**Kick-off: racing quadcopter with ring guards, 130 mm class**

A racing centre that rents out small first-person-view quadcopters wants its own fleet. Beginners fly them in sports halls and, on dry summer days, outdoors. The centre's staff do the repairs and the centre pays for them. We plan 200 craft a year at a middle price: cost matters, but a craft off the track costs the centre more.

What we need:

- Motor diagonal 130 mm, the racing class. Each rotor has a guard ring.
- It fits the centre's storage trays, 210 x 200 x 70 mm, with battery and propellers on and the recording camera off.
- At most 300 g with a 10 g recording camera on top, and static thrust of at least twice that weight.
- 0.06 h of flying at a mean 100 W, from three-cell packs that give 11.1 V under load.
- A fingertip that pushes a guard sideways with 15 N must not bring it into a blade.
- Falls of 1 m onto a hard floor happen daily, at any angle. It should fly on.
- Propeller fixings stay tight up to 30,000 rpm and under hard braking.
- The pilot's camera sets by hand from level to 30 degrees up, and stays there.
- Loss of the radio link stops all rotors.
- A propeller changes at the trackside with one tool and nothing else removed. Other broken parts change singly at the bench, without soldering.

It must take the spares that the centre stocks: motors with four M2 holes on a 12 mm circle and M5 propeller studs of either hand, speed controllers on a 20 mm square with M2 screws, and 14 mm wide cameras on M2 pivots. The flight controller must also fit the centre's larger craft, which have a 30.5 mm square with M3 screws.

Processes and suppliers are open.

## Design

## What the track asks of it

Flight loads are small. At 254 g with the recording camera, each rotor carries about 64 g in hover. Falls are the hard case: 0.254 kg x 9.81 x 1 m is 2.5 J, and it can arrive on the belly, a nose or a ring. The second hard case is a finger on a guard, because every millimetre between blade and ring costs thrust and tray width.

## Placing four rotors on a 130 mm diagonal

A square layout puts the motors 92 mm apart both ways. With rings 84.6 mm over their corners, only 7 mm remains between the left and right rings, and the 14 mm camera can't sit there. I stretch the craft sideways to 101 mm across and 82 mm along, which keeps the diagonal at 130 mm and opens 16.4 mm along the middle.

The 82 mm then sets the propeller. A three-inch one, 76 mm across, leaves 6 mm between front and rear discs: 2.2 mm of shared wall and 1.9 mm of air on each side. Four inches would overlap.

## Where the battery goes

On top, a 30 mm wide pack would overhang the rotors' inflow and take the recording camera's place. Under the plate it is covered by a body at least 37 mm wide and leaves the top free. I choose the belly and accept that the craft lands there.

A 4 mm foam pad lies between pack and plate. The six screws above the pack are countersunk 0.1 mm below the surface, so that no head presses into a cell.

A bare pack would take every belly landing, and a crushed cell can burn. So it lies in a hard shell, an open box with 1.5 mm walls whose rim meets the plate and leads the blow round the cells. The shell is printed in polycarbonate, which is tough and here lies in the shade, and weighs 9 g. The shell leaves the pack 0.5 mm of play all round, so that it doesn't squeeze the cells, and thin double-sided tape on its floor holds the pack. Each pack therefore keeps a shell of its own. One strap holds both to the plate, and the pack's leads leave through a notch.

## A flat plate that carries everything

Carbon laminate would be lighter and stiffer. Glass-epoxy costs less, doesn't conduct when a lead chafes, and lets radio through, so both plates are FR4, routed and drilled without tooling.

The bottom plate is 3 mm thick. An M3 countersink takes 1.9 mm of that and leaves 1.1 mm under the standoff; a 2 mm plate would leave almost nothing. The arms narrow from 24 mm at the motor to about 17 mm at the waist. In a flat fall from 1 m I estimate 230 MPa against a strength of 400 MPa, still to be tested.

Four aluminium standoffs, 5 mm across and 30 mm long, carry a 1.6 mm top plate. It is only 14 mm wide, and its screw lugs clear the propeller discs by 1.9 mm in plan, so a propeller lifts straight out.

## Rings that stay off the blades

Four single guards would each hang on one motor and one standoff. One guard with four rings would be scrapped whole after one crack. I pair the rings into a left and a right figure of eight, each held at two motors and two standoffs.

A ring has 24 flats and a 2.4 mm wall, with 1.56 mm between blade tip and flat. It spans 10 to 25.5 mm above the plate; the blades turn between 17 and 23.6 mm. I estimate that it takes 20 N before a blade rubs. Stiffness goes with the cube of the wall, so 2 mm would bring that to 20 x (2/2.4)³ = 12 N, under the 15 N asked.

Three spokes per ring are 2 mm wide, to block little air, and 11 mm deep at the cup.

At 200 of each hand a year an injection mould doesn't pay. The guards are printed in ASA, which stands summer sun, upright on their cups with supports, so that a sideways blow bends the ring along its layers.

## Clamping a motor through a plastic cup

If the motor screws squeezed plastic, it would creep and they would loosen. A 1 mm aluminium cross therefore sits in the cup's floor, and the screws clamp motor, cross and plate. Only a plastic lip under the rim of the motor's foot holds the guard down. The M2 x 7 screws pass 3 mm of plate and 1 mm of cross, and end 3 mm into the 3.2 mm foot.

## Thrust, current and flight time

I buy 1306 motors of 3,100 rpm/V. That is 3.1 mN m per ampere, so 7 A gives the 0.02 N m peak. The propeller asks for this at 26,000 rpm, where the firmware limits the throttle. Hover at 16,400 rpm needs 0.02 x (16.4/26)² = 0.008 N m, against 0.012 lasting.

I estimate 160 g of thrust per guarded rotor at the limit, 640 g in all.

Four motors at 7 A draw 28 A. The 0.65 Ah, 60C pack can give 39 A, the XT30 plug 30 A at peak, and each channel of the speed controller 12 A. Flying takes 100 W x 0.06 h = 6 Wh of the pack's 0.65 Ah x 11.1 V = 7.2 Wh. It is a high-voltage pack, so the charger needs that setting.

## Nuts that tighten themselves

Two rotors turn each way. Anticlockwise ones have right-hand threads and silver nuts, clockwise ones left-hand threads and black nuts, so drag tightens both. Ridges on the motor's seat bite into the hub: whoever presses the propeller onto them also holds the motor against the spanner.

## Boards, leads and antennas

The flight controller is our own 36 mm board with both hole patterns. It floats on four silicone grommets, which keep vibration from its gyro. The posts through them carry the speed controller rigidly above.

Motor leads leave each cup through a window, follow the arm and pass under the ring. The power leads run round the tail and are tied through two slits, so that a pull doesn't reach the solder.

Receiver and video transmitter hang under the top plate. Their wire antennas run in stiff tubes along the centre line, out of reach of the blades. The front tube is 38 mm long. The rear one lies higher than the rings and at that length would stand out 8 mm behind them, so it has 18 mm and stays below a line from ring to nut. Each tube clips into a slit holder, which is taped under the plate between two standoffs, so that both change singly.

The camera turns between two printed cheeks on wave washers. Two faces of the mount stop it at level and at 35 degrees.

## Building and repairing it

1. Standoffs and board posts go on the bottom plate, then both boards, the capacitor, the light and the power lead.
2. The guards slide down the standoffs. Spacers and motors follow, and their leads are soldered.
3. Camera, top plate and propellers go on, and the battery in its shell last.

The top plate lifts 14 mm on its leads, enough to unplug them. Longer leads could reach a blade.

## Check against the brief

- **Diagonal 130 mm:** met, 130.1 mm.
- **Tray 210 x 200 x 70 mm:** met, at 186 x 167 x 61 mm. The rings set the length and width and the nut tips the height.
- **300 g with camera:** met on the estimate of 244 g plus 10 g. A count piece by piece comes nearer 259 g before the camera, so the first craft must be weighed. The count passes 250 g even without the camera, the estimate only with it, which matters where a rule starts at that weight.
- **Thrust twice the weight:** 640/254 = 2.5 by estimate, but only 640/300 = 2.1 if the changes still due use up the weight limit; to be tested at the final weight.
- **0.06 h at 100 W from 11.1 V:** met by capacity with a new pack, with 1.2 Wh left. A pack that has lost 17% of its capacity no longer does it and must be replaced.
- **15 N on a guard:** 20 N by estimate; to be tested, also on a guard hot from the summer sun, which makes its plastic less stiff. The rings are open above and below, so they stop only a sideways touch. So the flight controller is set to stop all rotors until re-armed after a crash, which its accelerometer feels, or a blocked blade, which tips the craft against its commands. This is to be tested, also with the craft standing on the floor.
- **Fall of 1 m:** missed at some angles. The plate should survive a flat fall, and the shell should keep the pack from being crushed, but a fall on a ring can break the ring. The guards need a tougher plastic, as stiff as ASA and as good in the sun. Which one has to be found in trials, and proved again at 15 N. On its back the craft lands on the nut tips, and the blow runs through the motors' 2 mm shafts and small bearings. What these bear has to be worked out; if it is too little, the top deck must stand higher than the nuts. Plate, guards and shell are to be tested in repeated falls.
- **Fixings at 30,000 rpm and under braking:** to be tested. Braking works to loosen the nuts, and with a plain thread only friction and the seat's ridges would resist it. So each nut has a nylon patch in its thread. Propeller changes wear the patch, so a nut that runs on by hand is thrown away.
- **Camera level to 30 degrees:** met, 35 degrees. Holding in flight is to be tested.
- **Radio loss:** the flight controller sets all throttles to zero; to be tested.
- **Propeller change:** one 10 mm socket spanner does it from above, with nothing else removed. Its grip on a hexagon only 1.5 mm high is to be tested. The nut's patch drags even when the nut no longer clamps the hub, and the motor sits too deep in its cup to be held. So a hand must press the propeller onto the seat's ridges while the nut turns, and this hold is to be tested too. The ring stands higher than the nut's hexagon and is in the way of a flat one.
- **Bench repair without soldering:** missed for motors, guards, speed controller, capacitor and power lead, and for the flight controller, which lies under the soldered speed controller. The motor leads are captive in the cups, so a new guard means unsoldering two motors. Motors and power lead need plugs in their leads, fitted to the stocked spares too and small enough for the cups' windows. A three-pole plug that takes 7 A and passes a window of 5.5 x 6 mm has to be found, one for the power lead's 28 A, and room for both kinds. The capacitor stays soldered, as a plug would weaken it against voltage spikes, and is stocked and changed as one part with its speed controller.
- **Stocked spares and both board patterns:** met, for motors of the 1306 size, which the cups fit. The brief names no motor size, so the centre has to be asked whether its stock is of this size and has ridged seats.
- **Middle price:** not costed; parts, printing and assembly have to be priced before release.

There is no fuse. Racers do without, because one that blew in flight would drop the craft, but a shorted lead can burn. After each repair the first power must come through a current limiter. That doesn't cover a lead cut open by a fall on the track, so the hazard stays open: a fuse that carries the 28 A peak yet blows on a short has to be sought, or the centre asked whether it would rent the craft out without one. Pulling the battery plug is the only hard disconnect. The top plate has no fixing of its own for the recording camera, which has to be taped or strapped on.

## What keeps beginners waiting

Two changes have still to be worked out, and the model that follows has neither: the guards' tougher plastic, and the plugs for motors and power lead. Both hold up its release for the brief, and the missing fuse and the tests of shell, nuts and rotor stop hold it up for safety. Together the two changes may add 300 - 259 - 10 = 31 g.

design.py (build123d, millimetres) builds the pieces and their assembly, and ends with product, the parts list, where each made piece names the folder of its shop programs. Its other words: bodies: what moves as one, the first standing still; joins: how the copies of a body hold; joints: a tree, each at 0 in the pose drawn; holds_by: the pair that keeps a setting, or hand, or load; stops: copies that meet at the end of a range; cables: drawn only; order: each copy with the way it comes from, and how far; show: about six seconds of the product at work; in_place: wound, tied or threaded where it sits; yearly: how many are made in a year; spec: the ratings, loads, sizes and flows of such a product; drives: what moves each axis; tools: tool points with their payload; balances: it walks, flies, swims or balances. Part 1 of 2:

FILE: design.py
"""130 mm racing quadcopter with printed ring guards. The nose points to +y."""
import functools
from math import acos, cos, degrees, hypot, pi, radians, sin, tan

from build123d import *


UP = (Align.CENTER, Align.CENTER, Align.MIN)
DOWN = (Align.CENTER, Align.CENTER, Align.MAX)

# ---- Rotor axes: name, side (x), end (y), hand (1 anticlockwise from above), first blade and nut corner from +x
MOTOR_X, MOTOR_Y, ROTOR_RPM = 50.5, 41, 30000
ROTORS = [
    ("rear left", -1, -1, 1, 14, 14),
    ("rear right", 1, -1, -1, 25, 0),
    ("front right", 1, 1, 1, 60, 27),
    ("front left", -1, 1, -1, 30, 0),
]

PLATE_T = 3
PAD_R, PAD_RELIEF_D = 12, 5
ARM_INNER, ARM_OUTER = 12, 24  # slant of an arm's two edges
ARM_SLANT = (ARM_INNER + ARM_OUTER) / 2
WAIST_X, WAIST_R = 18.5, 8
NOSE_X, NOSE_Y, TAIL_X, TAIL_Y = 9.5, 41.5, 14.5, -61
CORNER_R, NOSE_R, NOTCH_R = 4, 2.5, 1.8
SLOT_W, SLOT_L, SLOT_R, SLOT_PITCH, SLOTS = 12, 8.5, 2.2, 16.5, 3
SLIT_W, SLIT_FROM, SLIT_TO = 1.6, -27.5, -41
SLITS = [(2.5, 2.5), (8.7, 7.4)]  # x at the front and at the rear end
NOSE_HOLE_D, NOSE_HOLE_Y = 5.5, 34
MOUNT_HOLE_D, MOUNT_HOLE_X, MOUNT_HOLE_Y = 2.6, 5.5, 38.7
M2_CLEAR, M3_CLEAR = 2.2, 3.2
SUNK_HEAD, SUNK = 2.24, 0.1  # the six screws over the battery are countersunk (ISO 10642, head 2.24 d) to just under the surface

POST_D, POST_L, POST_X, POST_AFT = 5, 30, 10, 16
POST_THREAD, POST_CHAMFER = 8, 0.2  # drilled through from both ends
POSTS = [(side * POST_X, end * MOTOR_Y - POST_AFT) for end in (1, -1) for side in (-1, 1)]

# ---- Top plate, of the same laminate
TOP_T, TOP_W, TOP_LUG_R, TOP_SLOT_W = 1.6, 14, 3.6, 6

# ---- Guards: two rings a side, with heights from the bottom plate
RING_R, RING_WALL = 42.3, 2.4
RING_FLATS, RING_Z, RING_H = 24, 10, 15.5
USB_WAY, USB_WAY_X = (21, 24, 11), -13.5  # room under the rings' junction for a micro USB plug of the standard's largest size, 10.6 x 8.5
CUP_D, CUP_BORE, CUP_H = 24, 20, 14
CUP_COLLAR_D, CUP_COLLAR_H, CUP_LEAD_IN = 18, 3, 0.5  # centres the cup on the motor's foot
CUP_FLOOR, CUP_OPENING_D = 1, 15  # a lip under the rim of the motor's foot holds the guard down
CUP_WINDOW_W, CUP_WINDOW_H = 5.5, 6  # way out for the motor's leads
SPACER_ARM_W, SPACER_R, SPACER_PLAY = 4.4, 2.5, 0.2  # a metal cross in the lip's opening takes the motor screws' load off the plastic
SPOKES, SPOKE_W, SPOKE_ROOT_Z, BLEND_R = 3, 2, 3, 1.2
WEB_L, WEB_W = 25, 2  # fills the sharp crotches where the two rings meet
SLEEVE_D, SLEEVE_BORE, SLEEVE_RIB_D, SLEEVE_RIB_IN, SLEEVE_RIB_AHEAD = 7.8, 5.4, 4.4, 2.8, 1.2

MOTOR_PCD, MOTOR_SCREWS, MOTOR_SCREW_L = 12, 4, 7  # the standard foot of this size: four M2 on a 12 mm circle
BASE_D, BASE_H, BASE_CHAMFER = 17.6, 3.2, 0.2
SHOULDER_D, TUBE_D, TUBE_TOP, TUBE_BORE, LEAD_IN = 7.8, 6.6, 12.1, 4.2, 0.2
VENT_W, VENT_ARC, LEAD_GAP, LEAD_Z = 3, 20, 4.6, 1.6
BEARING_BORE, BEARING_D, BEARING_W, BEARING_TOP = 2, 5, 2.5, 12.4  # MR52ZZ
RACE_INNER_D, RACE_OUTER_D = 3, 3.1
SHIM_D, SHIM_T = 3.2, 0.2
STATOR_D, STATOR_Z, STATOR_H, TEETH = 13, 4.8, 6, 9
YOKE_R, TOOTH_W, SHOE_R, SHOE_W = 4.1, 1.3, 5.85, 3.8
COIL_R, COIL_W, COIL_END = 4.2, 2.9, 0.9
JOINTS_R, SHEATH_R, SHEATH_WALL = 6.2, 9.5, 0.25
AIR_GAP, MAGNETS, MAGNET_ARC = 0.25, 12, 24  # north and south face inward by turns; the comb that spaces them is left out
BELL_D, BELL_BORE, BELL_Z, BELL_L = 17.8, 16.6, 4.3, 8.2
CAP_Z = BELL_Z + BELL_L
RECESS_D, RECESS_Z = 15, BEARING_TOP + SHIM_T
CAP_RIM, CAP_CROWN, CAP_BEVEL = 1.2, 1.9, 1.4
CAP_SPOKES, CAP_VENT_R, CAP_VENT_W, CAP_VENT_ARC = 3, 5.85, 2.7, 62
SEAT_D, SEAT_Z = 8.6, 16
RIDGES, RIDGE_H, RIDGE_FROM = 12, 0.3, 2.8  # bite into the hub, so that a held propeller holds the bell against its nut
STUD_D, STUD_PITCH, STUD_L, STUD_THREAD = 5, 0.8, 12.5, 8  # the standard propeller stud, M5 x 0.8; its plain shank centres the hub
SHAFT_END, SHAFT_L, SHAFT_CHAMFER = -1.5, 20, 0.2
CLIP_GROOVE_D, CLIP_GROOVE_W, CLIP_D, CLIP_T = 1.5, 0.5, 4, 0.4  # DIN 6799, size 1.5

# ---- Propeller 3 x 3 inch, bought and balanced; rows are radius, leading edge, trailing edge, thickness
PROP_D, PROP_PITCH, BLADES, ROOT_SLOPE = 76, 76, 3, 0.52
BLADE_ROWS = [(4, 4.6, 4.7, 2), (11, 4.9, 4.8, 1.6), (18, 5.2, 4.8, 1.3), (25, 5.5, 4.8, 1.1), (32, 5.1, 4.7, 0.9), (39, 3.6, 4, 0.7)]
ROOT_ROWS = [(4.2, 4.3, 4.3, 3.2), (9.5, 3.8, 3.6, 1.2)]  # the flare that blends a blade into the hub
TRAILING_EDGE, BLADE_CAMBER = 0.2, 0.04
# The round-nosed section: places along the chord from the nose, and the share of the thickness at each (NACA four-digit)
AEROFOIL = [(0.015, 0.34), (0.05, 0.59), (0.12, 0.83), (0.3, 1), (0.5, 0.88), (0.75, 0.53), (1, 0)]
TIP_W, TIP_R, TIP_FLARE = 7, 1.6, 33
HUB_D, HUB_H, HUB_R = 13, 6.6, 0.8  # its bore is a push fit on the stud
POCKET_R, POCKET_W, POCKET_ARC, POCKET_DEPTH = 4.8, 1.2, 84, 5.2  # coring under the hub

# ---- Domed nut, M5 x 0.8
NUT_AF, NUT_HEX_H, NUT_H, NUT_BEVEL = 10, 1.5, 14.5, 30
DOME_D, DOME_STRAIGHT, DOME_TIP_R = 8.4, 4.5, 2.3
NUT_THREAD, NUT_DRILL = 8.2, 9.7  # deep enough to clamp hubs from 5 mm

# ---- Boards, stacked on the standard 20 mm pattern (M2); the flight controller has the 30.5 mm one (M3) too
BOARD_W, BOARD_T, BOARD_R, BOARD_PATTERN = 36, 1.2, 2.5, 30.5
ESC_W, ESC_T, ESC_PATTERN, ESC_TAB_W, ESC_TAB_L = 27, 1.6, 20, 15, 3.5
STACK_POST_D, STACK_POST_L = 3, 8  # tapped through; they carry the speed controller and set the grommets' squeeze
GROMMET_D, GROMMET_NECK_D, GROMMET_FOOT = 5.5, 4, 3.5  # the flight controller floats on these; drawn as fitted, squeezed by a ninth
PHASE_PADS, POWER_PAD_X, POWER_PAD_W, SOLDER_T = (1.15, 3.45, 5.75), 5, 4.5, 0.3
ESC_SOCKET, ESC_SOCKET_X = (2.9, 8, 4.3), -5.5  # JST SH, top entry
CAPACITOR_D, CAPACITOR_L, CAPACITOR_PITCH, CAPACITOR_WIRE = 6.3, 11, 2.5, 0.5
SOCKET_H, SOCKET_DEEP, SOCKET_PITCH = 2.9, 3.5, 1  # JST SH
# Sockets of the flight controller: the way that the mouth faces (from +x), its place along that edge, its pins
SOCKETS = {"camera": (90, 3.6, 3), "receiver": (90, -3.6, 3), "speed controller": (180, 0, 6), "transmitter": (270, -4.1, 3), "tail light": (270, 3.6, 4)}

# ---- Camera of the standard 14 mm width on M2 pivots, and its mount
CAMERA_W, CAMERA_DEEP, CAMERA_Y, CAMERA_Z, CAMERA_TILT = 14, 10, 50, 5.5, 35
LENS_D, LENS_L, CAMERA_THREAD, CAMERA_LEAD_Z = 9, 7, 3, 5.8  # the pivot threads are brass inserts, drawn as part of the case
WAVE_D, WAVE_T = 5, 0.5  # wave washers, squeezed from 1 mm for the pivot's friction; drawn flat
MOUNT_FROM, MOUNT_H, MOUNT_PILOT_D, MOUNT_GROOVE_W, MOUNT_GROOVE_Z = 36.4, 7.6, 1.9, 4, 4.5
CHEEK_PLAY, PIVOT_BOSS_D = 0.2, WAVE_D  # the cheeks stand clear of the camera, and lie on it only with a boss behind each washer
CHEEK_X, CHEEK_T, CHEEK_R = CAMERA_W / 2 + CHEEK_PLAY, 1.8, 3.2
CHEEK_SLIT_W, CHEEK_SLIT_L = 1.2, 3  # slits in the block let the cheeks spring 0.2 either way

# ---- Radio, light and supply (across, along, high)
RECEIVER, RECEIVER_Y = (11, 17, 3), 8
TRANSMITTER, TRANSMITTER_Y = (13, 18, 3.5), -39
AERIAL_D, AERIAL_BORE, AERIAL_DROP = 3, 2, 2.8  # stiff tubes keep the antenna wires out of the propellers
FRONT_AERIAL_L, REAR_AERIAL_L = 38, 18  # the rear one stays below a line from ring to nut
HOLDER_W, HOLDER_L, HOLDER_H, HOLDER_BOSS_W, HOLDER_SLIT_W = 16.6, 7, 2, 6, 1
LIGHT, LIGHT_Y = (24, 9, 2), -48.5
BATTERY, BATTERY_R = (30, 58, 13.5), 3
GRIP, GRIP_R = (26, 58, 4), 3
SHELL_WALL, SHELL_PLAY, SHELL_R, SHELL_NOTCH_W, SHELL_NOTCH_Z = 1.5, 0.5, 3.5, 12, 4.5  # the notch lets the battery's leads out
SHELL_W, SHELL_L = (v + 2 * (SHELL_PLAY + SHELL_WALL) for v in BATTERY[:2])
SHELL_H = SHELL_WALL + BATTERY[2] + GRIP[2]  # up to the bottom plate
STRAP_W, STRAP_T = 12, 1
PLUG_W, PLUG_H, PLUG_PITCH, PLUG_L, SOCKET_L, PLUG_NOSE, CUP_L = 10.2, 5.2, 5, 10.7, 3.4, 6, 3  # XT30
PLUG_Y, PLUG_Z = TAIL_Y, 8  # the pair hangs on its leads under the tail, clear of the rotors, where fingers take each half
SOLDER_CUP_D, SHRINK_L, SHRINK_WALL = 3, 7, 0.4
TIE_W, TIE_T, TIE_X, TIE_Y = 2.5, 0.9, 7.55, -39.3
MOTOR_WIRE, POWER_WIRE, SIGNAL_WIRE = 1.2, 2.3, 0.8

# ---- Heights above the floor
DECK = STRAP_T + SHELL_H + PLATE_T  # top of the bottom plate
BELLY = DECK - PLATE_T
FOOT = DECK + CUP_FLOOR
BOARD_Z = DECK + GROMMET_FOOT
ESC_Z = DECK + STACK_POST_L
ESC_TOP = ESC_Z + ESC_T
ROOF = DECK + POST_L
AERIAL_Z = ROOF - AERIAL_DROP


def polar(r, angle):
    return r * cos(radians(angle)), r * sin(radians(angle))


def lead_angle(side, end):
    """The way from a motor along its arm to the body."""
    return 90 + side * (90 + end * ARM_SLANT)


def motor_screws(side, end):
    """A motor's screws about its axis; its leads leave between two of them."""
    return [polar(MOTOR_PCD / 2, lead_angle(side, end) + 360 * (k + 0.5) / MOTOR_SCREWS) for k in range(MOTOR_SCREWS)]


def motor_vents(side, end):
    """The cooling air's ways out under a motor, between its screws."""
    return [polar(MOTOR_PCD / 2, lead_angle(side, end) + 360 * k / MOTOR_SCREWS) for k in range(1, MOTOR_SCREWS)]


def square(pitch):
    return [(x * pitch / 2, y * pitch / 2) for y in (-1, 1) for x in (-1, 1)]


def near(things, x, y):
    return min(things, key=lambda v: hypot(v.X - x, v.Y - y))


def section(points):
    """A half section (radius, height) about z."""
    with BuildSketch(Plane.XZ) as half:
        Polygon(*points, align=None)
    return half.sketch


def tapped_hole(d, pitch, thread, drill):
    """Half section of a blind tapped hole that runs up from z = 0."""
    core = (d - pitch) / 2
    return section([(0, 0), (d / 2 + LEAD_IN, 0), (d / 2, LEAD_IN), (d / 2, thread), (core, thread), (core, drill), (0, drill + core / tan(radians(59)))])


def arc_slots(count, radius, width, arc, first=0):
    with BuildSketch() as slots:
        for k in range(count):
            SlotArc(Edge.make_circle(radius, start_angle=-arc / 2, end_angle=arc / 2).rotate(Axis.Z, first + 360 * k / count), width)
    return slots.sketch


# ======== Frame

def sunk_screws():
    """Thread, clearance hole and places of the screws that lie over the battery."""
    return [(2, M2_CLEAR, square(ESC_PATTERN)), (3, M3_CLEAR, POSTS[:2])]


def countersink(d):
    return SUNK_HEAD * d + 2 * SUNK


def make_bottom_plate():
    def arm_edge(slant, way, x):
        """Where a front arm's edge leaves the motor pad, and where it reaches x."""
        dx, dy = polar(PAD_R, slant + 90 * way)
        return (MOTOR_X + dx, MOTOR_Y + dy), (x, MOTOR_Y + dy - (MOTOR_X + dx - x) * tan(radians(slant)))

    def aft(point):
        return point[0], -point[1]

    inner, waist = arm_edge(ARM_INNER, -1, WAIST_X)
    outer, nose = arm_edge(ARM_OUTER, 1, NOSE_X)
    tail = aft(arm_edge(ARM_OUTER, 1, TAIL_X)[1])
    tip = (MOTOR_X + PAD_R, MOTOR_Y)
    with BuildPart() as plate:
        with BuildSketch() as outline:
            with BuildLine():
                Polyline((0, TAIL_Y), (TAIL_X, TAIL_Y), tail, aft(outer))
                ThreePointArc(aft(outer), aft(tip), aft(inner))
                Polyline(aft(inner), aft(waist), waist, inner)
                ThreePointArc(inner, tip, outer)
                Polyline(outer, nose, (NOSE_X, NOSE_Y), (0, NOSE_Y))
                mirror(about=Plane.YZ)
            make_face()
            for (x, y), radius in [((TAIL_X, TAIL_Y), CORNER_R), (tail, CORNER_R), (aft(waist), WAIST_R), (waist, WAIST_R), (nose, NOTCH_R), ((NOSE_X, NOSE_Y), NOSE_R)]:
                fillet([near(outline.vertices(), side * x, y) for side in (-1, 1)], radius)
            with GridLocations(0, SLOT_PITCH, 1, SLOTS):
                RectangleRounded(SLOT_W, SLOT_L, SLOT_R, mode=Mode.SUBTRACT)
            for side in (-1, 1):
                for front, rear in SLITS:
                    SlotCenterPoint((side * (front + rear) / 2, (SLIT_FROM + SLIT_TO) / 2), (side * front, SLIT_FROM), SLIT_W, mode=Mode.SUBTRACT)
        extrude(amount=PLATE_T)
        with Locations(*POSTS[2:]):
            Hole(M3_CLEAR / 2)
        for d, clear, places in sunk_screws():
            with Locations(*[Location((x, y, 0), (180, 0, 0)) for x, y in places]):
                CounterSinkHole(clear / 2, countersink(d) / 2, counter_sink_angle=90)
        with Locations((0, NOSE_HOLE_Y)):
            Hole(NOSE_HOLE_D / 2)
        with Locations((-MOUNT_HOLE_X, MOUNT_HOLE_Y), (MOUNT_HOLE_X, MOUNT_HOLE_Y)):
            Hole(MOUNT_HOLE_D / 2)
        for _, side, end, *_ in ROTORS:
            with Locations((side * MOTOR_X, end * MOTOR_Y)):
                Hole(PAD_RELIEF_D / 2)
                with Locations(*motor_screws(side, end)):
                    Hole(M2_CLEAR / 2)
                with Locations(*motor_vents(side, end)):
                    Hole(VENT_W / 2)
    return plate.part


def make_top_plate():
    """A narrow bridge between the standoffs, clear of the propellers' inflow."""
    with BuildPart() as plate:
        with BuildSketch() as outline:
            Rectangle(TOP_W, 2 * MOTOR_Y)
            with GridLocations(0, 2 * MOTOR_Y, 1, 2):
                SlotCenterToCenter(2 * POST_X, 2 * TOP_LUG_R)
            fillet([near(outline.vertices(), x * TOP_W / 2, y * (MOTOR_Y - TOP_LUG_R)) for x in (-1, 1) for y in (-1, 1)], NOTCH_R)
            with GridLocations(0, SLOT_PITCH, 1, SLOTS):
                RectangleRounded(TOP_SLOT_W, SLOT_L, SLOT_R, mode=Mode.SUBTRACT)
        extrude(amount=TOP_T)
        with GridLocations(2 * POST_X, 2 * MOTOR_Y, 2, 2):
            Hole(M3_CLEAR / 2)
    return plate.part


def make_standoff():
    with BuildPart() as post:
        Cylinder(POST_D / 2, POST_L, align=UP)
        chamfer(post.edges().filter_by(GeomType.CIRCLE), POST_CHAMFER)
        hole = tapped_hole(3, 0.5, POST_THREAD, POST_L / 2)
        revolve(hole, Axis.Z, mode=Mode.SUBTRACT)
        revolve(hole.rotate(Axis((0, 0, POST_L / 2), (1, 0, 0)), 180), Axis.Z, mode=Mode.SUBTRACT)
    return post.part


def spacer_cross(width):
    """Four arms that end round the motor's screws."""
    with BuildSketch() as cross:
        with PolarLocations(0, 2, 180 / MOTOR_SCREWS, 180):
            SlotCenterToCenter(MOTOR_PCD, width)
    return cross.sketch


def spoked_cup(end):
    """A right-hand cup about its motor's axis, with its spokes and the skin of the ring that they blend into."""
    inside, turn = RING_R - RING_WALL, lead_angle(1, end)
    bore, collar, opening = CUP_BORE / 2, CUP_COLLAR_D / 2, CUP_OPENING_D / 2
    with BuildPart() as cup:
        with BuildSketch(Plane.XY.offset(SPOKE_ROOT_Z)) as wheel:
            RegularPolygon(inside + RING_WALL / 2, RING_FLATS)
            RegularPolygon(inside, RING_FLATS, mode=Mode.SUBTRACT)
            Circle(CUP_D / 2)
            with PolarLocations(0, SPOKES, -90 * end):
                Rectangle(inside + RING_WALL / 4, SPOKE_W, align=(Align.MIN, Align.CENTER))
            fillet([v for v in wheel.vertices() if hypot(v.X, v.Y) < inside - 0.05], BLEND_R)
        extrude(amount=CUP_H - SPOKE_ROOT_Z)
        revolve(section([(CUP_D / 2 + BLEND_R, SPOKE_ROOT_Z), (RING_R, SPOKE_ROOT_Z), (RING_R, RING_Z), (inside - 2, RING_Z)]), Axis.Z, mode=Mode.SUBTRACT)
        Cylinder(CUP_D / 2, SPOKE_ROOT_Z, align=UP)
        revolve(section([
            (0, 0), (opening, 0), (opening, CUP_FLOOR), (collar, CUP_FLOOR), (collar, CUP_COLLAR_H - CUP_LEAD_IN),
            (collar + CUP_LEAD_IN, CUP_COLLAR_H), (bore, CUP_COLLAR_H), (bore, CUP_H), (0, CUP_H)]), Axis.Z, mode=Mode.SUBTRACT)
        extrude(spacer_cross(SPACER_ARM_W + 2 * SPACER_PLAY).rotate(Axis.Z, turn), amount=CUP_FLOOR, dir=(0, 0, 1), mode=Mode.SUBTRACT)
        Box(CUP_D, CUP_WINDOW_W, CUP_WINDOW_H, rotation=(0, 0, turn), align=(Align.MIN, Align.CENTER, Align.MIN), mode=Mode.SUBTRACT)
    return cup.part


@functools.cache
def make_right_guard():
    """A figure of eight; its origin lies midway between the two cups."""
    centres = [(0, -MOTOR_Y), (0, MOTOR_Y)]
    sleeves = [(POST_X - MOTOR_X, y - POST_AFT) for _, y in centres]
    cups = [spoked_cup(end) for end in (-1, 1)]
    with BuildPart() as guard:
        with BuildSketch(Plane.XY.offset(RING_Z)):
            with Locations(*centres):
                RegularPolygon(RING_R, RING_FLATS)
                RegularPolygon(RING_R - RING_WALL, RING_FLATS, mode=Mode.SUBTRACT)
            Rectangle(WEB_L, WEB_W)
            with Locations(*sleeves):
                Circle(SLEEVE_D / 2)
                with Locations((-SLEEVE_RIB_IN, SLEEVE_RIB_AHEAD)):
                    Circle(SLEEVE_RIB_D / 2)
        extrude(amount=RING_H)
        with Locations(sleeves[0]):  # the rear sleeve reaches down to the plate
            Cylinder(SLEEVE_D / 2, RING_Z, align=UP)
        for centre, cup in zip(centres, cups):
            with Locations(centre):
                add(cup)
        with Locations(*sleeves):
            Hole(SLEEVE_BORE / 2)
        with Locations((USB_WAY_X, 0)):
            Box(*USB_WAY, align=UP, mode=Mode.SUBTRACT)
    return guard.part


def make_left_guard():
    with BuildPart() as guard:
        add(make_right_guard())
        mirror(about=Plane.YZ, mode=Mode.REPLACE)
    return guard.part


def make_motor_spacer():
    """As thick as the cup's lip. The cooling air passes between its arms."""
    with BuildPart() as spacer:
        with BuildSketch() as cross:
            add(spacer_cross(SPACER_ARM_W))
            fillet([v for v in cross.vertices() if hypot(v.X, v.Y) < SPACER_ARM_W], SPACER_R)
        extrude(amount=CUP_FLOOR)
        Hole(PAD_RELIEF_D / 2)
        with PolarLocations(MOTOR_PCD / 2, MOTOR_SCREWS, 180 / MOTOR_SCREWS):
            Hole(M2_CLEAR / 2)
    return spacer.part


def make_antenna_holder():
    """Its face at z = 0 lies against the top plate; its forked ends straddle two standoffs, above the guards' sleeves."""
    with BuildPart() as holder:
        Box(HOLDER_W, HOLDER_L, HOLDER_H, align=UP)
        Box(HOLDER_BOSS_W, HOLDER_L, AERIAL_DROP + HOLDER_BOSS_W / 2, align=UP)
        with GridLocations(2 * POST_X, 0, 2, 1):
            Hole(SLEEVE_BORE / 2)
        with Locations(Plane((0, 0, AERIAL_DROP), z_dir=(0, 1, 0))):
            Hole(AERIAL_D / 2)
        with Locations((0, 0, AERIAL_DROP)):  # a slit lets the boss spring round its tube
            Box(HOLDER_SLIT_W, HOLDER_L, HOLDER_BOSS_W, align=UP, mode=Mode.SUBTRACT)
    return holder.part


def make_camera_mount():
    """Its origin lies ahead of the bottom plate, level with its top, under the pivot. The block's two front faces stop the camera's back."""
    back, rear = -CAMERA_DEEP / 2, MOUNT_FROM - CAMERA_Y
    knee = CAMERA_Z + back * tan(radians(CAMERA_TILT / 2))
    with BuildPart() as mount:
        with BuildSketch(Plane.YZ):
            Polygon((rear, 0), (back, 0), (back, knee), (back - (MOUNT_H - knee) * tan(radians(CAMERA_TILT)), MOUNT_H), (rear, MOUNT_H), align=None)
        extrude(amount=CHEEK_X, both=True)
        with Locations((0, 0, MOUNT_GROOVE_Z)):  # room for the camera's lead at full tilt
            Box(MOUNT_GROOVE_W, -2 * rear, MOUNT_H, align=UP, mode=Mode.SUBTRACT)
        with BuildSketch():
            with Locations(*[(side * (CHEEK_X - CHEEK_SLIT_W / 2), back) for side in (-1, 1)]):
                SlotOverall(2 * CHEEK_SLIT_L, CHEEK_SLIT_W, rotation=90)
        extrude(amount=MOUNT_H, mode=Mode.SUBTRACT)
        for x in (CHEEK_X, -CHEEK_X - CHEEK_T):
            with BuildSketch(Plane.YZ.offset(x)) as cheek:
                top = CAMERA_Z + CHEEK_R
                Polygon((rear, 0), (CHEEK_R / 2, 0), (CHEEK_R, CHEEK_R / 2), (CHEEK_R, top), (back, top), (rear, MOUNT_H), align=None)
                fillet(near(cheek.vertices(), CHEEK_R, top), CHEEK_R)
                with Locations((0, CAMERA_Z)):
                    Circle(M2_CLEAR / 2, mode=Mode.SUBTRACT)
            extrude(amount=CHEEK_T)
        with Locations(*[Plane((side * CHEEK_X, 0, CAMERA_Z), z_dir=(-side, 0, 0)) for side in (-1, 1)]):  # bevelled, to lead the camera in
            Cone(PIVOT_BOSS_D / 2 + CHEEK_PLAY, PIVOT_BOSS_D / 2, CHEEK_PLAY, align=UP)
            Cylinder(M2_CLEAR / 2, CHEEK_PLAY, align=UP, mode=Mode.SUBTRACT)
        with Locations(*[(side * MOUNT_HOLE_X, MOUNT_HOLE_Y - CAMERA_Y) for side in (-1, 1)]):
            Hole(MOUNT_PILOT_D / 2)
    return mount.part


def make_battery_grip():
    """One cushion over the whole of the battery's back."""
    with BuildPart() as grip:
        with BuildSketch():
            RectangleRounded(*GRIP[:2], GRIP_R)
        extrude(amount=GRIP[2])
    return grip.part


# ======== Motor, one bought unit: every part but the bearings, shims and clip has its origin at the motor's foot, and the leads leave along +x

def make_motor_base():
    seat, bore, tube, rim = BEARING_D / 2, TUBE_BORE / 2, TUBE_D / 2, BASE_D / 2
    upper = BEARING_TOP - BEARING_W
    with BuildPart() as base:
        revolve(section([
            (seat, 0), (rim - BASE_CHAMFER, 0), (rim, BASE_CHAMFER), (rim, BASE_H), (SHOULDER_D / 2, BASE_H), (SHOULDER_D / 2, STATOR_Z),
            (tube, STATOR_Z), (tube, TUBE_TOP), (seat, TUBE_TOP), (seat, upper), (bore, upper), (bore, BEARING_W), (seat, BEARING_W)]), Axis.Z)
        with BuildSketch():
            add(arc_slots(MOTOR_SCREWS, MOTOR_PCD / 2, VENT_W, VENT_ARC).faces().sort_by(Axis.X)[:-1])
            with Locations(((MOTOR_PCD - VENT_W) / 2, 0)):
                RectangleRounded(rim, LEAD_GAP, VENT_W / 2, align=(Align.MIN, Align.CENTER))
        extrude(amount=BASE_H, mode=Mode.SUBTRACT)
        with PolarLocations(MOTOR_PCD / 2, MOTOR_SCREWS, 180 / MOTOR_SCREWS):
            Hole(1)
    return base.part


def seat_ridges():
    """Sharp radial ridges that stand on z = 0."""
    with BuildPart() as ridges:
        for k in range(RIDGES):
            way = polar(1, 360 * k / RIDGES)
            with BuildSketch(Plane((0, 0, 0), x_dir=(0, 0, 1), z_dir=(*way, 0)).offset(RIDGE_FROM)):
                Polygon((0, -RIDGE_H), (RIDGE_H, 0), (0, RIDGE_H), align=None)
            extrude(amount=SEAT_D / 2 - RIDGE_FROM - 0.2)
    return ridges.part


def bell_cap():
    """Three spokes between the flux ring's spigot and the propeller's ridged seat and stud."""
    rim, spigot, seat, stud, shaft = BELL_D / 2, BELL_BORE / 2, SEAT_D / 2, STUD_D / 2, BEARING_BORE / 2
    low, top, flank = STATOR_Z + STATOR_H, SEAT_Z + STUD_L, 0.6 * STUD_PITCH
    ridges = seat_ridges()
    with BuildPart() as cap:
        revolve(section([
            (shaft, RECESS_Z), (RECESS_D / 2, RECESS_Z), (RECESS_D / 2, low), (spigot, low), (spigot, CAP_Z),
            (rim, CAP_Z), (rim, CAP_Z + CAP_RIM), (rim - CAP_BEVEL, CAP_Z + CAP_CROWN), (seat, CAP_Z + CAP_CROWN), (seat, SEAT_Z),
            (stud, SEAT_Z), (stud, top - flank), (stud - flank, top), (0, top), (0, SHAFT_END + SHAFT_L), (shaft, SHAFT_END + SHAFT_L)]), Axis.Z)
        extrude(arc_slots(CAP_SPOKES, CAP_VENT_R, CAP_VENT_W, CAP_VENT_ARC), amount=SEAT_Z, dir=(0, 0, 1), mode=Mode.SUBTRACT)
        with Locations((0, 0, SEAT_Z)):
            add(ridges)
    return cap.part


def make_bell_cap_rh():
    """Right-hand thread, for a rotor that turns anticlockwise."""
    return bell_cap()


def make_bell_cap_lh():
    """Left-hand thread, for a rotor that turns clockwise."""
    return bell_cap()


def make_flux_ring():
    with BuildPart() as ring:
        with Locations((0, 0, BELL_Z)):
            Cylinder(BELL_D / 2, BELL_L, align=UP)
        Hole(BELL_BORE / 2)
    return ring.part


def make_shaft():
    journal, c = BEARING_BORE / 2, SHAFT_CHAMFER
    top, groove = SHAFT_END + SHAFT_L, -SHIM_T - CLIP_GROOVE_W
    with BuildPart() as shaft:
        revolve(section([
            (0, SHAFT_END), (journal - c, SHAFT_END), (journal, SHAFT_END + c), (journal, groove), (CLIP_GROOVE_D / 2, groove), (CLIP_GROOVE_D / 2, -SHIM_T),
            (journal, -SHIM_T), (journal, top), (0, top)]), Axis.Z)
    return shaft.part


def make_magnet():
    inner, outer = STATOR_D / 2 + AIR_GAP, BELL_BORE / 2
    top = STATOR_Z + STATOR_H
    with BuildPart() as magnet:
        revolve(section([(inner, STATOR_Z), (outer, STATOR_Z), (outer, top), (inner, top)]), Axis.Z, MAGNET_ARC)
    return magnet.part


def make_stator():
    with BuildPart() as stack:
        with BuildSketch(Plane.XY.offset(STATOR_Z)):
            with PolarLocations(0, TEETH):
                Rectangle(STATOR_D / 2, TOOTH_W, align=(Align.MIN, Align.CENTER))
            with PolarLocations(SHOE_R, TEETH):
                Rectangle(1, SHOE_W, align=(Align.MIN, Align.CENTER))
            Circle(YOKE_R)
            Circle(STATOR_D / 2, mode=Mode.INTERSECT)
            Circle(TUBE_D / 2, mode=Mode.SUBTRACT)
        extrude(amount=STATOR_H)
    return stack.part


def make_winding():
    """Nine coils, the wires that cross over between them, and the three lead joints underneath."""
    with BuildPart() as winding:
        for k in range(TEETH):
            way = polar(1, 360 * k / TEETH)
            with BuildSketch(Plane((0, 0, STATOR_Z + STATOR_H / 2), x_dir=(0, 0, 1), z_dir=(*way, 0)).offset(COIL_R)):
                RectangleRounded(STATOR_H + 2 * COIL_END, COIL_W, 1.1)
                Rectangle(STATOR_H, TOOTH_W, mode=Mode.SUBTRACT)
            extrude(amount=SHOE_R - COIL_R)
        top = STATOR_Z + STATOR_H
        revolve(section([(YOKE_R - 0.3, top + 0.1), (COIL_R + 0.3, top + 0.1), (COIL_R + 0.3, top + 0.6), (YOKE_R - 0.3, top + 0.6)]), Axis.Z)
        with BuildSketch(Plane.YZ.offset(JOINTS_R)):
            with Locations((0, LEAD_Z)):
                SlotOverall(3 * MOTOR_WIRE + 0.2, MOTOR_WIRE + 0.2)
                Rectangle(TOOTH_W, STATOR_Z - COIL_END - LEAD_Z + 0.3, align=(Align.CENTER, Align.MIN))
        extrude(amount=-1)
    return winding.part


def make_lead_sleeve():
    with BuildPart() as sleeve:
        with BuildSketch(Plane.YZ.offset(JOINTS_R - 0.6)):
            with Locations((0, LEAD_Z)):
                SlotOverall(3 * MOTOR_WIRE + 0.2 + 2 * SHEATH_WALL, MOTOR_WIRE + 0.2 + 2 * SHEATH_WALL)
                SlotOverall(3 * MOTOR_WIRE + 0.2, MOTOR_WIRE + 0.2, mode=Mode.SUBTRACT)
        extrude(amount=SHEATH_R - JOINTS_R + 0.6)
        add(make_winding(), mode=Mode.SUBTRACT)
    return sleeve.part


def ring(outside, bore, high):
    with BuildPart() as part:
        Cylinder(outside / 2, high, align=UP)
        Hole(bore / 2)
    return part.part


def make_bearing_outer():
    """The outer ring with its shields."""
    with BuildPart() as outer:
        add(ring(BEARING_D, RACE_OUTER_D, BEARING_W))
        with Locations((0, 0, 0), (0, 0, BEARING_W)):
            Cylinder(TUBE_BORE / 2, 0.3, mode=Mode.SUBTRACT)
    return outer.part


def make_bearing_inner():
    return ring(RACE_INNER_D, BEARING_BORE, BEARING_W)


def make_shim():
    return ring(SHIM_D, BEARING_BORE + 0.05, SHIM_T)


def make_shaft_clip():
    with BuildPart() as clip:
        with BuildSketch():
            Circle(CLIP_D / 2)
            Circle(CLIP_GROOVE_D / 2, mode=Mode.SUBTRACT)
            Polygon((0, -0.6), (1, -0.65), (CLIP_D / 2, -1.1), (CLIP_D / 2, 1.1), (1, 0.65), (0, 0.6), align=None, mode=Mode.SUBTRACT)
        extrude(amount=CLIP_T)
    return clip.part


# ======== Propellers and their nuts

def blade_slope(radius):
    """Rise over run of the chord: constant pitch, eased at the root to the hub's height."""
    return min(PROP_PITCH / (2 * pi * radius), ROOT_SLOPE)


def blade_section(radius, lead, trail, thick):
    def skin(place, share, face):
        y = lead - place * (lead + trail)
        camber = 4 * BLADE_CAMBER * (lead + trail) * place * (1 - place)
        return y, HUB_H / 2 + y * blade_slope(radius) + camber + face * (share * thick + place * TRAILING_EDGE) / 2

    back, belly = ([skin(*row, face) for row in AEROFOIL] for face in (1, -1))
    with BuildSketch(Plane.YZ.offset(radius)) as aerofoil:
        with BuildLine():
            Spline(*reversed(back), skin(0, 0, 0), *belly)
            Line(belly[-1], back[-1])
        make_face()
    return aerofoil.sketch


def blade():
    """One blade along +x; its leading edge is high and faces +y."""
    sections, flare = ([blade_section(*row) for row in rows] for rows in (BLADE_ROWS, ROOT_ROWS))
    with BuildPart() as part:
        loft(sections)
        with BuildSketch() as disc:
            tip, wide = PROP_D / 2, PROP_D / 2 * tan(radians(TIP_FLARE))
            with BuildLine():
                corner = (tip * tip - TIP_W * TIP_W / 4) ** 0.5
                ThreePointArc((corner, -TIP_W / 2), (tip, 0), (corner, TIP_W / 2))
                Polyline((corner, TIP_W / 2), (0, wide), (0, -wide), (corner, -TIP_W / 2))
            make_face()
            fillet(disc.vertices().group_by(Axis.X)[-1], TIP_R)
        extrude(amount=HUB_H, mode=Mode.INTERSECT)
        loft(flare)
    return part.part


@functools.cache
def make_propeller_ccw():
    one, dents = blade(), seat_ridges()
    with BuildPart() as propeller:
        Cylinder(HUB_D / 2, HUB_H, rotation=(0, 0, 180), align=UP)
        fillet(propeller.edges().filter_by(GeomType.CIRCLE).sort_by(Axis.Z)[-1], HUB_R)
        add([one.rotate(Axis.Z, 360 * k / BLADES) for k in range(BLADES)])
        extrude(arc_slots(BLADES, POCKET_R, POCKET_W, POCKET_ARC, 180 / BLADES), amount=POCKET_DEPTH, dir=(0, 0, 1), taper=1, mode=Mode.SUBTRACT)
        add(dents, mode=Mode.SUBTRACT)  # as the seat's ridges press them when the nut is first tightened
        Hole(STUD_D / 2)
    return propeller.part


def make_propeller_cw():
    with BuildPart() as propeller:
        add(make_propeller_ccw())
        mirror(about=Plane.XZ, mode=Mode.REPLACE)
    return propeller.part


def dome():
    """The radius of the nut's flank, and the point (radius, height) where it runs into the round tip."""
    r, rise = DOME_D / 2, NUT_H - DOME_TIP_R - DOME_STRAIGHT
    flank = (r * r + rise * rise - DOME_TIP_R ** 2) / (2 * (r - DOME_TIP_R))
    reach = flank / (flank - DOME_TIP_R)
    return flank, (r - flank + (flank - r) * reach, DOME_STRAIGHT + rise * reach)


def nut_bevels():
    """The turned cones (radius, height) that take the hexagon's corners off, below and above."""
    flat, run = NUT_AF / 2 + 0.1, 1
    rise = run * tan(radians(NUT_BEVEL))
    return [(flat, 0), (flat + run, rise), (flat + run, NUT_HEX_H - rise), (flat, NUT_HEX_H)]


def domed_nut():
    """Its thread gets a nylon patch, which isn't drawn."""
    flank, blend = dome()
    with BuildPart() as nut:
        with BuildSketch():
            RegularPolygon(NUT_AF / 2, 6, major_radius=False)
        extrude(amount=NUT_HEX_H)
        revolve(section([(0, 0), *nut_bevels(), (0, NUT_HEX_H)]), Axis.Z, mode=Mode.INTERSECT)
        with BuildSketch(Plane.XZ):
            with BuildLine():
                Polyline((0, NUT_H), (0, 0), (DOME_D / 2, 0), (DOME_D / 2, DOME_STRAIGHT))
                RadiusArc((DOME_D / 2, DOME_STRAIGHT), blend, -flank)
                RadiusArc(blend, (0, NUT_H), -DOME_TIP_R)
            make_face()
        revolve(axis=Axis.Z)
        revolve(tapped_hole(STUD_D, STUD_PITCH, NUT_THREAD, NUT_DRILL), Axis.Z, mode=Mode.SUBTRACT)
    return nut.part


def make_prop_nut_rh():
    return domed_nut()


def make_prop_nut_lh():
    return domed_nut()


# ======== Electrics

def make_flight_controller():
    with BuildPart() as board:
        with BuildSketch():
            RectangleRounded(BOARD_W, BOARD_W, BOARD_R)
        extrude(amount=BOARD_T)
        with Locations(*square(BOARD_PATTERN)):
            Hole(M3_CLEAR / 2)
        with Locations(*square(ESC_PATTERN)):
            Hole(GROMMET_NECK_D / 2)
    return board.part


def make_stack_grommet():
    bore, neck, rim, top = STACK_POST_D / 2, GROMMET_NECK_D / 2, GROMMET_D / 2, GROMMET_FOOT + BOARD_T
    with BuildPart() as grommet:
        revolve(section([
            (bore, 0), (neck, 0), (rim, GROMMET_FOOT - 1), (rim, GROMMET_FOOT), (neck, GROMMET_FOOT),
            (neck, top), (rim, top), (rim, top + 1), (neck, STACK_POST_L), (bore, STACK_POST_L)]), Axis.Z)
    return grommet.part


def make_speed_controller():
    """Four bridges of six transistors, with phase pads at the sides, battery pads on the tab and a socket that faces up."""
    with BuildPart() as esc:
        with BuildSketch():
            RectangleRounded(ESC_W, ESC_W, (ESC_W - ESC_PATTERN) / 2)
            with Locations((0, -ESC_W / 2)):
                RectangleRounded(ESC_TAB_W, 2 * ESC_TAB_L, 1)
        extrude(amount=ESC_T)
        with Locations(*square(ESC_PATTERN)):
            Hole(M2_CLEAR / 2)
        with GridLocations(3.6, 3.9, 4, 6):
            Box(3, 3, 0.9, align=DOWN)
        with Locations((0, 0, ESC_T)):
            with GridLocations(9, 17, 2, 2):
                Box(4, 4, 0.9, align=UP)
            with Locations((ESC_SOCKET_X, 0)):
                Box(*ESC_SOCKET, align=UP)
            with Locations(*[(side * (ESC_W / 2 - 1.2), end * y) for side in (-1, 1) for end in (-1, 1) for y in PHASE_PADS]):
                Box(2.4, 1.8, SOLDER_T, align=UP)
            with GridLocations(2 * POWER_PAD_X, 0, 2, 1):
                with Locations((0, -ESC_W / 2 - ESC_TAB_L / 2)):
                    Box(POWER_PAD_W, ESC_TAB_L, SOLDER_T, align=UP)
    return esc.part


def make_capacitor():
    """Lies on the speed controller ahead of the tab, where its origin is; its legs are bent down onto the battery pads."""
    r, pad_x, pad_z = CAPACITOR_D / 2, POWER_PAD_X - POWER_PAD_W / 2 + CAPACITOR_WIRE, SOLDER_T + CAPACITOR_WIRE / 2
    with BuildPart() as can:
        with Locations(Plane((0, 1, r), z_dir=(0, 1, 0))):
            Cylinder(r, CAPACITOR_L, align=UP)
        fillet(can.edges().filter_by(GeomType.CIRCLE), 0.5)
        for side in (-1, 1):
            x = side * CAPACITOR_PITCH / 2
            with BuildLine() as leg:
                FilletPolyline((x, 1.5, r), (x, 0, r), (side * pad_x, -1, pad_z), (side * pad_x, 0.2 - ESC_TAB_L, pad_z), radius=0.6)
            with BuildSketch(Plane((x, 1.5, r), z_dir=(0, 1, 0))):
                Circle(CAPACITOR_WIRE / 2)
            sweep(path=leg.wire())
    return can.part


def make_camera():
    with BuildPart() as camera:
        Box(CAMERA_W, CAMERA_DEEP, CAMERA_W)
        fillet(camera.edges().filter_by(Axis.Y), 1.5)
        with Locations(Plane.ZX.offset(CAMERA_DEEP / 2)):
            Cylinder(LENS_D / 2 - 1, LENS_L, align=UP)
        with Locations(Plane.ZX.offset(CAMERA_DEEP / 2 + LENS_L)):
            Cylinder(LENS_D / 2, LENS_L / 2, align=DOWN)
            Cone(LENS_D / 5, LENS_D / 2 - 1, 0.8, align=DOWN, mode=Mode.SUBTRACT)
        with Locations(Plane.YZ.offset(CAMERA_W / 2), Plane.ZY.offset(CAMERA_W / 2)):
            Hole(1, CAMERA_THREAD)
    return camera.part


def module(size):
    """A small board in heat-shrink, hanging from z = 0."""
    with BuildPart() as part:
        Box(*size, align=DOWN)
        fillet(part.edges().filter_by(Axis.Y), 0.8)
    return part.part


def make_receiver():
    return module(RECEIVER)


def make_video_transmitter():
    return module(TRANSMITTER)


def make_tail_light():
    """Four lamps and a buzzer on a strip that hangs from z = 0."""
    with BuildPart() as bar:
        Box(*LIGHT, align=DOWN)
        with Locations((0, 0, -LIGHT[2])):
            Cylinder(3.8, 3, align=DOWN)
            with Locations(*[(side * x, -2) for side in (-1, 1) for x in (6, 10)]):
                Box(3.4, 3.4, 1.2, align=DOWN)
    return bar.part


def make_battery():
    with BuildPart() as pack:
        Box(*BATTERY, align=UP)
        fillet(pack.edges().filter_by(Axis.Y), BATTERY_R)
    return pack.part


def make_battery_shell():
    """An open box; its rim meets the bottom plate, so that a belly landing's blow passes round the battery."""
    with BuildPart() as shell:
        Box(SHELL_W, SHELL_L, SHELL_H, align=UP)
        fillet(shell.edges().filter_by(Axis.Y).group_by(Axis.Z)[0], SHELL_R)
        with Locations((0, 0, SHELL_WALL)):
            Box(SHELL_W - 2 * SHELL_WALL, SHELL_L - 2 * SHELL_WALL, SHELL_H, align=UP, mode=Mode.SUBTRACT)
        fillet(shell.edges().filter_by(Axis.Y).group_by(Axis.Z)[1], SHELL_R - SHELL_WALL)
        with Locations((0, -SHELL_L / 2, SHELL_NOTCH_Z)):
            Box(SHELL_NOTCH_W, 3 * SHELL_WALL, SHELL_H, align=UP, mode=Mode.SUBTRACT)
    return shell.part


def make_strap():
    """Round the bottom plate's waist and the battery's shell; its origin lies on the floor."""
    x, low = SHELL_W / 2 - SHELL_R, STRAP_T + SHELL_R
    slant = degrees(acos(SHELL_R / hypot(WAIST_X - x, BELLY - low))) - degrees(acos((WAIST_X - x) / hypot(WAIST_X - x, BELLY - low)))
    touch = Vector(x, low) + Vector(*polar(SHELL_R, -slant))
    with BuildPart() as strap:
        with BuildSketch(Plane.XZ):
            with BuildSketch(mode=Mode.PRIVATE) as bundle:
                with BuildLine():
                    Line((0, STRAP_T), (x, STRAP_T))
                    RadiusArc((x, STRAP_T), touch, -SHELL_R)
                    Polyline(touch, (WAIST_X, BELLY), (WAIST_X, DECK), (0, DECK))
                    mirror(about=Plane.YZ)
                make_face()
            offset(bundle.sketch, STRAP_T, mode=Mode.ADD)
            add(bundle.sketch, mode=Mode.SUBTRACT)
        extrude(amount=STRAP_W / 2, both=True)
    return strap.part


def plug_half(length, way):
    """An XT30 housing along -y from the origin, with its two solder cups at the front (1) or the rear (-1)."""
    with BuildPart() as half:
        with BuildSketch(Plane.XZ):
            RectangleRounded(PLUG_W, PLUG_H, 1.2)
        extrude(amount=length)
        with BuildSketch(Plane.XZ.offset(0 if way > 0 else length)):
            with GridLocations(PLUG_PITCH, 0, 2, 1):
                Circle(SOLDER_CUP_D / 2)
        extrude(amount=-way * CUP_L)
    return half.part


def plug_nose():
    with BuildSketch(Plane.XZ) as nose:
        RectangleRounded(PLUG_W - 1.4, PLUG_H - 1.4, 0.8)
    return nose.sketch


def make_power_plug():
    with BuildPart() as plug:
        add(plug_half(PLUG_L, 1))
        extrude(Pos(0, -PLUG_L) * plug_nose(), amount=PLUG_NOSE, dir=(0, 1, 0), mode=Mode.SUBTRACT)
    return plug.part


def make_battery_plug():
    with BuildPart() as plug:
        add(plug_half(SOCKET_L, -1))
        extrude(plug_nose(), amount=PLUG_NOSE, dir=(0, 1, 0))
    return plug.part


def make_plug_sleeve():
    """Heat-shrink from the plug's housing over one solder cup and on to its lead's insulation."""
    bore = [(SOLDER_CUP_D / 2, 0), (SOLDER_CUP_D / 2, CUP_L), (POWER_WIRE / 2, CUP_L + 1), (POWER_WIRE / 2, SHRINK_L)]
    with BuildPart() as sleeve:
        revolve(section([*bore, *[(r + SHRINK_WALL, z) for r, z in reversed(bore)]]), Axis.Z)
    return sleeve.part


def make_cable_tie():
    """Over the two power leads and through the outer slits; its origin lies on the bottom plate."""
    x, crest = TIE_X - TIE_T / 2, PLUG_PITCH / 2 + 0.4
    with BuildPart() as tie:
        with BuildSketch(Plane.XZ):
            with BuildSketch(mode=Mode.PRIVATE) as bundle:
                Polygon((-x, -PLATE_T), (x, -PLATE_T), (x, 0.3), (crest, POWER_WIRE), (-crest, POWER_WIRE), (-x, 0.3), align=None)
            offset(bundle.sketch, TIE_T, mode=Mode.ADD)
            add(bundle.sketch, mode=Mode.SUBTRACT)
        extrude(amount=TIE_W / 2, both=True)
        with Locations((0, 0, -PLATE_T)):
            Box(4.4, 4.4, 3.4, align=DOWN)
    return tie.part


# ======== Standard fasteners

def screw(d, length, head, key):
    """head: the half section of the head from its rim upward; key: its hexagon socket."""
    high = head[-1][1]
    with BuildPart() as part:
        revolve(section([(0, -length), (0.38 * d, -length), (d / 2, 0.12 * d - length), (d / 2, 0), *head, (0, high)]), Axis.Z)
        with BuildSketch(Plane.XY.offset(high)):
            RegularPolygon(key / 2, 6, major_radius=False)
        extrude(amount=-0.6 * high, mode=Mode.SUBTRACT)
    return part.part


def cap_screw(length):
    return screw(2, length, [(1.9, 0), (1.9, 1.8), (1.75, 2)], 1.5)


def small_button_screw(length):
    return screw(2, length, [(1.75, 0), (1.75, 0.25), (1.55, 0.65), (1.25, 1), (0.85, 1.3)], 1.3)


def button_screw(length):
    return screw(3, length, [(2.85, 0), (2.85, 0.25), (2.6, 0.66), (2, 1.25), (1.3, 1.65)], 2)


def sunk_screw(d, length, key):
    """Its origin is the middle of the head's flat top."""
    rim = SUNK_HEAD * d / 2
    with BuildPart() as part:
        revolve(section([(0, -length), (0.4 * d, -length), (d / 2, 0.1 * d - length), (d / 2, d / 2 - rim), (rim, 0), (0, 0)]), Axis.Z)
        with BuildSketch():
            RegularPolygon(key / 2, 6, major_radius=False)
        extrude(amount=-0.37 * d, mode=Mode.SUBTRACT)
    return part.part


def tapping_screw(length):
    with BuildPart() as part:
        revolve(section([(0, -length), (0.2, -length), (1.1, 1.76 - length), (1.1, 0), (2.1, 0), (2.1, 1.06), (1.4, 1.83), (0, 1.83)]), Axis.Z)
        with Locations((0, 0, 1.83)), PolarLocations(0, 2, angular_range=180):
            Box(2.2, 0.5, 1, align=DOWN, mode=Mode.SUBTRACT)
    return part.part


def stator_place(rotor, z=0):
    _, side, end, *_ = rotor
    return Location((side * MOTOR_X, end * MOTOR_Y, FOOT + z), (0, 0, lead_angle(side, end)))


def rotor_place(rotor, z=0, angle=None):
    _, side, end, _, blade_angle, _ = rotor
    return Location((side * MOTOR_X, end * MOTOR_Y, FOOT + z), (0, 0, blade_angle if angle is None else angle))


def pivot_place(side, out):
    return Location((side * (CHEEK_X + CHEEK_T + out), CAMERA_Y, DECK + CAMERA_Z), (0, 90 * side, 0))


def from_below(x, y, sunk=0):
    return Location((x, y, BELLY + sunk), (180, 0, 0))


def aerial_root(end):
    """Where an antenna tube begins, at the inner face of its holder."""
    return end * (MOTOR_Y - HOLDER_L / 2) - POST_AFT

ANTICLOCKWISE = [r for r in ROTORS if r[3] > 0]
CLOCKWISE = [r for r in ROTORS if r[3] < 0]
BEARING_LEVELS = (0, BEARING_TOP - BEARING_W)

if __name__ == "__main__":
    standoff = make_standoff()
    base, stator, winding, sleeve = make_motor_base(), make_stator(), make_winding(), make_lead_sleeve()
    outer, inner, shim, clip = make_bearing_outer(), make_bearing_inner(), make_shim(), make_shaft_clip()
    cap_rh, cap_lh, flux_ring, magnet, shaft = make_bell_cap_rh(), make_bell_cap_lh(), make_flux_ring(), make_magnet(), make_shaft()
    prop_ccw, prop_cw, nut_rh, nut_lh = make_propeller_ccw(), make_propeller_cw(), make_prop_nut_rh(), make_prop_nut_lh()
    motor_screw, short_screw, frame_screw, mount_screw = small_button_screw(MOTOR_SCREW_L), cap_screw(5), button_screw(8), tapping_screw(9.5)
    stack_screw, belly_screw, pivot_washer = sunk_screw(2, 6, 1.3), sunk_screw(3, 8, 2), ring(WAVE_D, M2_CLEAR, WAVE_T)
    stack_post, grommet, motor_spacer, plug_sleeve = ring(STACK_POST_D, 2, STACK_POST_L), make_stack_grommet(), make_motor_spacer(), make_plug_sleeve()
    holder = make_antenna_holder()
    front_aerial, rear_aerial = (ring(AERIAL_D, AERIAL_BORE, length) for length in (FRONT_AERIAL_L, REAR_AERIAL_L))
    assembly = Compound(children=[
        Location((0, 0, BELLY)) * make_bottom_plate(),  # Bottom plate-1
        Location((0, -POST_AFT, ROOF)) * make_top_plate(),  # Top plate-1
        Location((-MOTOR_X, 0, DECK)) * make_left_guard(),  # Left guard-1
        Location((MOTOR_X, 0, DECK)) * make_right_guard(),  # Right guard-1
        *[Location((x, y, DECK)) * standoff for x, y in POSTS],  # Standoff
        *[from_below(x, y, SUNK) * belly_screw for x, y in POSTS[:2]],  # Countersunk frame screw, nylon patch
        *[from_below(x, y) * frame_screw for x, y in POSTS[2:]],  # Frame screw, nylon patch
        *[Location((x, y, ROOF + TOP_T)) * frame_screw for x, y in POSTS],  # Frame screw, nylon patch
        *[stator_place(r, -CUP_FLOOR) * motor_spacer for r in ROTORS],  # Motor spacer
        *[stator_place(r) * base for r in ROTORS],  # Motor base
        *[stator_place(r) * stator for r in ROTORS],  # Motor stator
        *[stator_place(r) * winding for r in ROTORS],  # Motor winding
        *[stator_place(r) * sleeve for r in ROTORS],  # Lead sleeve
        *[stator_place(r, z) * outer for r in ROTORS for z in BEARING_LEVELS],  # Bearing outer ring
        *[rotor_place(r, z) * inner for r in ROTORS for z in BEARING_LEVELS],  # Bearing inner ring
        *[rotor_place(r, z) * shim for r in ROTORS for z in (-SHIM_T, BEARING_TOP)],  # Shim
        *[rotor_place(r, -SHIM_T - CLIP_T) * clip for r in ROTORS],  # Shaft clip
        *[rotor_place(r) * shaft for r in ROTORS],  # Shaft
        *[rotor_place(r) * flux_ring for r in ROTORS],  # Flux ring
        *[rotor_place(r, 0, r[4] + 360 * k / MAGNETS) * magnet for r in ROTORS for k in range(MAGNETS)],  # Magnet
        *[rotor_place(r, 0, r[4] + 180 / BLADES) * cap_rh for r in ANTICLOCKWISE],  # Bell cap RH
        *[rotor_place(r, 0, r[4] + 180 / BLADES) * cap_lh for r in CLOCKWISE],  # Bell cap LH
        *[rotor_place(r, SEAT_Z) * prop_ccw for r in ANTICLOCKWISE],  # Propeller CCW
        *[rotor_place(r, SEAT_Z) * prop_cw for r in CLOCKWISE],  # Propeller CW
        *[rotor_place(r, SEAT_Z + HUB_H, r[5]) * nut_rh for r in ANTICLOCKWISE],  # Prop nut RH
        *[rotor_place(r, SEAT_Z + HUB_H, r[5]) * nut_lh for r in CLOCKWISE],  # Prop nut LH
        *[from_below(r[1] * MOTOR_X + x, r[2] * MOTOR_Y + y) * motor_screw for r in ROTORS for x, y in motor_screws(r[1], r[2])],  # Motor screw, nylon patch
        Location((0, 0, BOARD_Z)) * make_flight_controller(),  # Flight controller-1
        Location((0, 0, ESC_Z)) * make_speed_controller(),  # Speed controller-1
        Location((0, -ESC_W / 2, ESC_TOP)) * make_capacitor(),  # Capacitor-1
        *[Location((x, y, DECK)) * stack_post for x, y in square(ESC_PATTERN)],  # Stack spacer
        *[Location((x, y, DECK)) * grommet for x, y in square(ESC_PATTERN)],  # Stack grommet
        *[from_below(x, y, SUNK) * stack_screw for x, y in square(ESC_PATTERN)],  # Countersunk stack screw, nylon patch
        *[Location((x, y, ESC_TOP)) * short_screw for x, y in square(ESC_PATTERN)],  # Stack screw, nylon patch
        Location((0, CAMERA_Y, DECK)) * make_camera_mount(),  # Camera mount-1
        *[from_below(side * MOUNT_HOLE_X, MOUNT_HOLE_Y) * mount_screw for side in (-1, 1)],  # Mount screw
        Location((0, CAMERA_Y, DECK + CAMERA_Z)) * make_camera(),  # Camera-1
        *[pivot_place(side, 0) * pivot_washer for side in (-1, 1)],  # Pivot wave washer
        *[pivot_place(side, WAVE_T) * short_screw for side in (-1, 1)],  # Pivot screw, nylon patch
        Location((0, RECEIVER_Y, ROOF)) * make_receiver(),  # Receiver-1
        Location((0, TRANSMITTER_Y, ROOF)) * make_video_transmitter(),  # Video transmitter-1
        Location((0, LIGHT_Y, BELLY)) * make_tail_light(),  # Tail light-1
        *[Location((0, end * MOTOR_Y - POST_AFT, ROOF), (180, 0, 0)) * holder for end in (1, -1)],  # Antenna holder
        Location((0, aerial_root(1), AERIAL_Z), (-90, 0, 0)) * front_aerial,  # Front antenna tube-1
        Location((0, aerial_root(-1), AERIAL_Z), (90, 0, 0)) * rear_aerial,  # Rear antenna tube-1
        Location((0, PLUG_Y, PLUG_Z), (0, 0, 180)) * make_power_plug(),  # Power plug-1
        Location((0, PLUG_Y + PLUG_L, PLUG_Z), (0, 0, 180)) * make_battery_plug(),  # Battery plug-1
        *[Location((side * PLUG_PITCH / 2, PLUG_Y, PLUG_Z), (90, 0, 0)) * plug_sleeve for side in (-1, 1)],  # Power plug sleeve
        *[Location((side * PLUG_PITCH / 2, PLUG_Y + PLUG_L + SOCKET_L, PLUG_Z), (-90, 0, 0)) * plug_sleeve for side in (-1, 1)],  # Battery plug sleeve
        Location((0, TIE_Y, DECK)) * make_cable_tie(),  # Cable tie-1
        Location((0, 0, BELLY - GRIP[2])) * make_battery_grip(),  # Battery grip-1
        Location((0, 0, STRAP_T)) * make_battery_shell(),  # Battery shell-1
        Location((0, 0, STRAP_T + SHELL_WALL)) * make_battery(),  # Battery-1
        Location((0, 0, 0)) * make_strap(),  # Battery strap-1
    ])


# ======== Product

def copies(name, count, first=1):
    return [f"{name}-{first + k}" for k in range(count)]


def put(names, way=(0, 0, 1), travel=40):
    return {"put": [names] if isinstance(names, str) else names, "from": list(way), "travel": travel}


BELOW = (0, 0, -1)
MOTOR = "brushless outrunner motor 1306, 3100 rpm/V, 11.1 V 7 A, sensorless, balanced, ridged seat, M5 stud of either hand"
POWER_LEAD, BATTERY_LEAD = "XT30 connector, male, 15 A, 30 A peak, on sleeved 18 AWG leads", "XT30 connector, female, 15 A, 30 A peak, on sleeved 18 AWG leads"
STUD = {"male": True, "d": STUD_D, "pitch": STUD_PITCH, "from": [0, 0, SEAT_Z + STUD_L - STUD_THREAD], "to": [0, 0, SEAT_Z + STUD_L]}
bodies, joints, drives, motor_steps, propeller_steps = {"frame": ["Bottom plate-1"]}, [], [], [], []
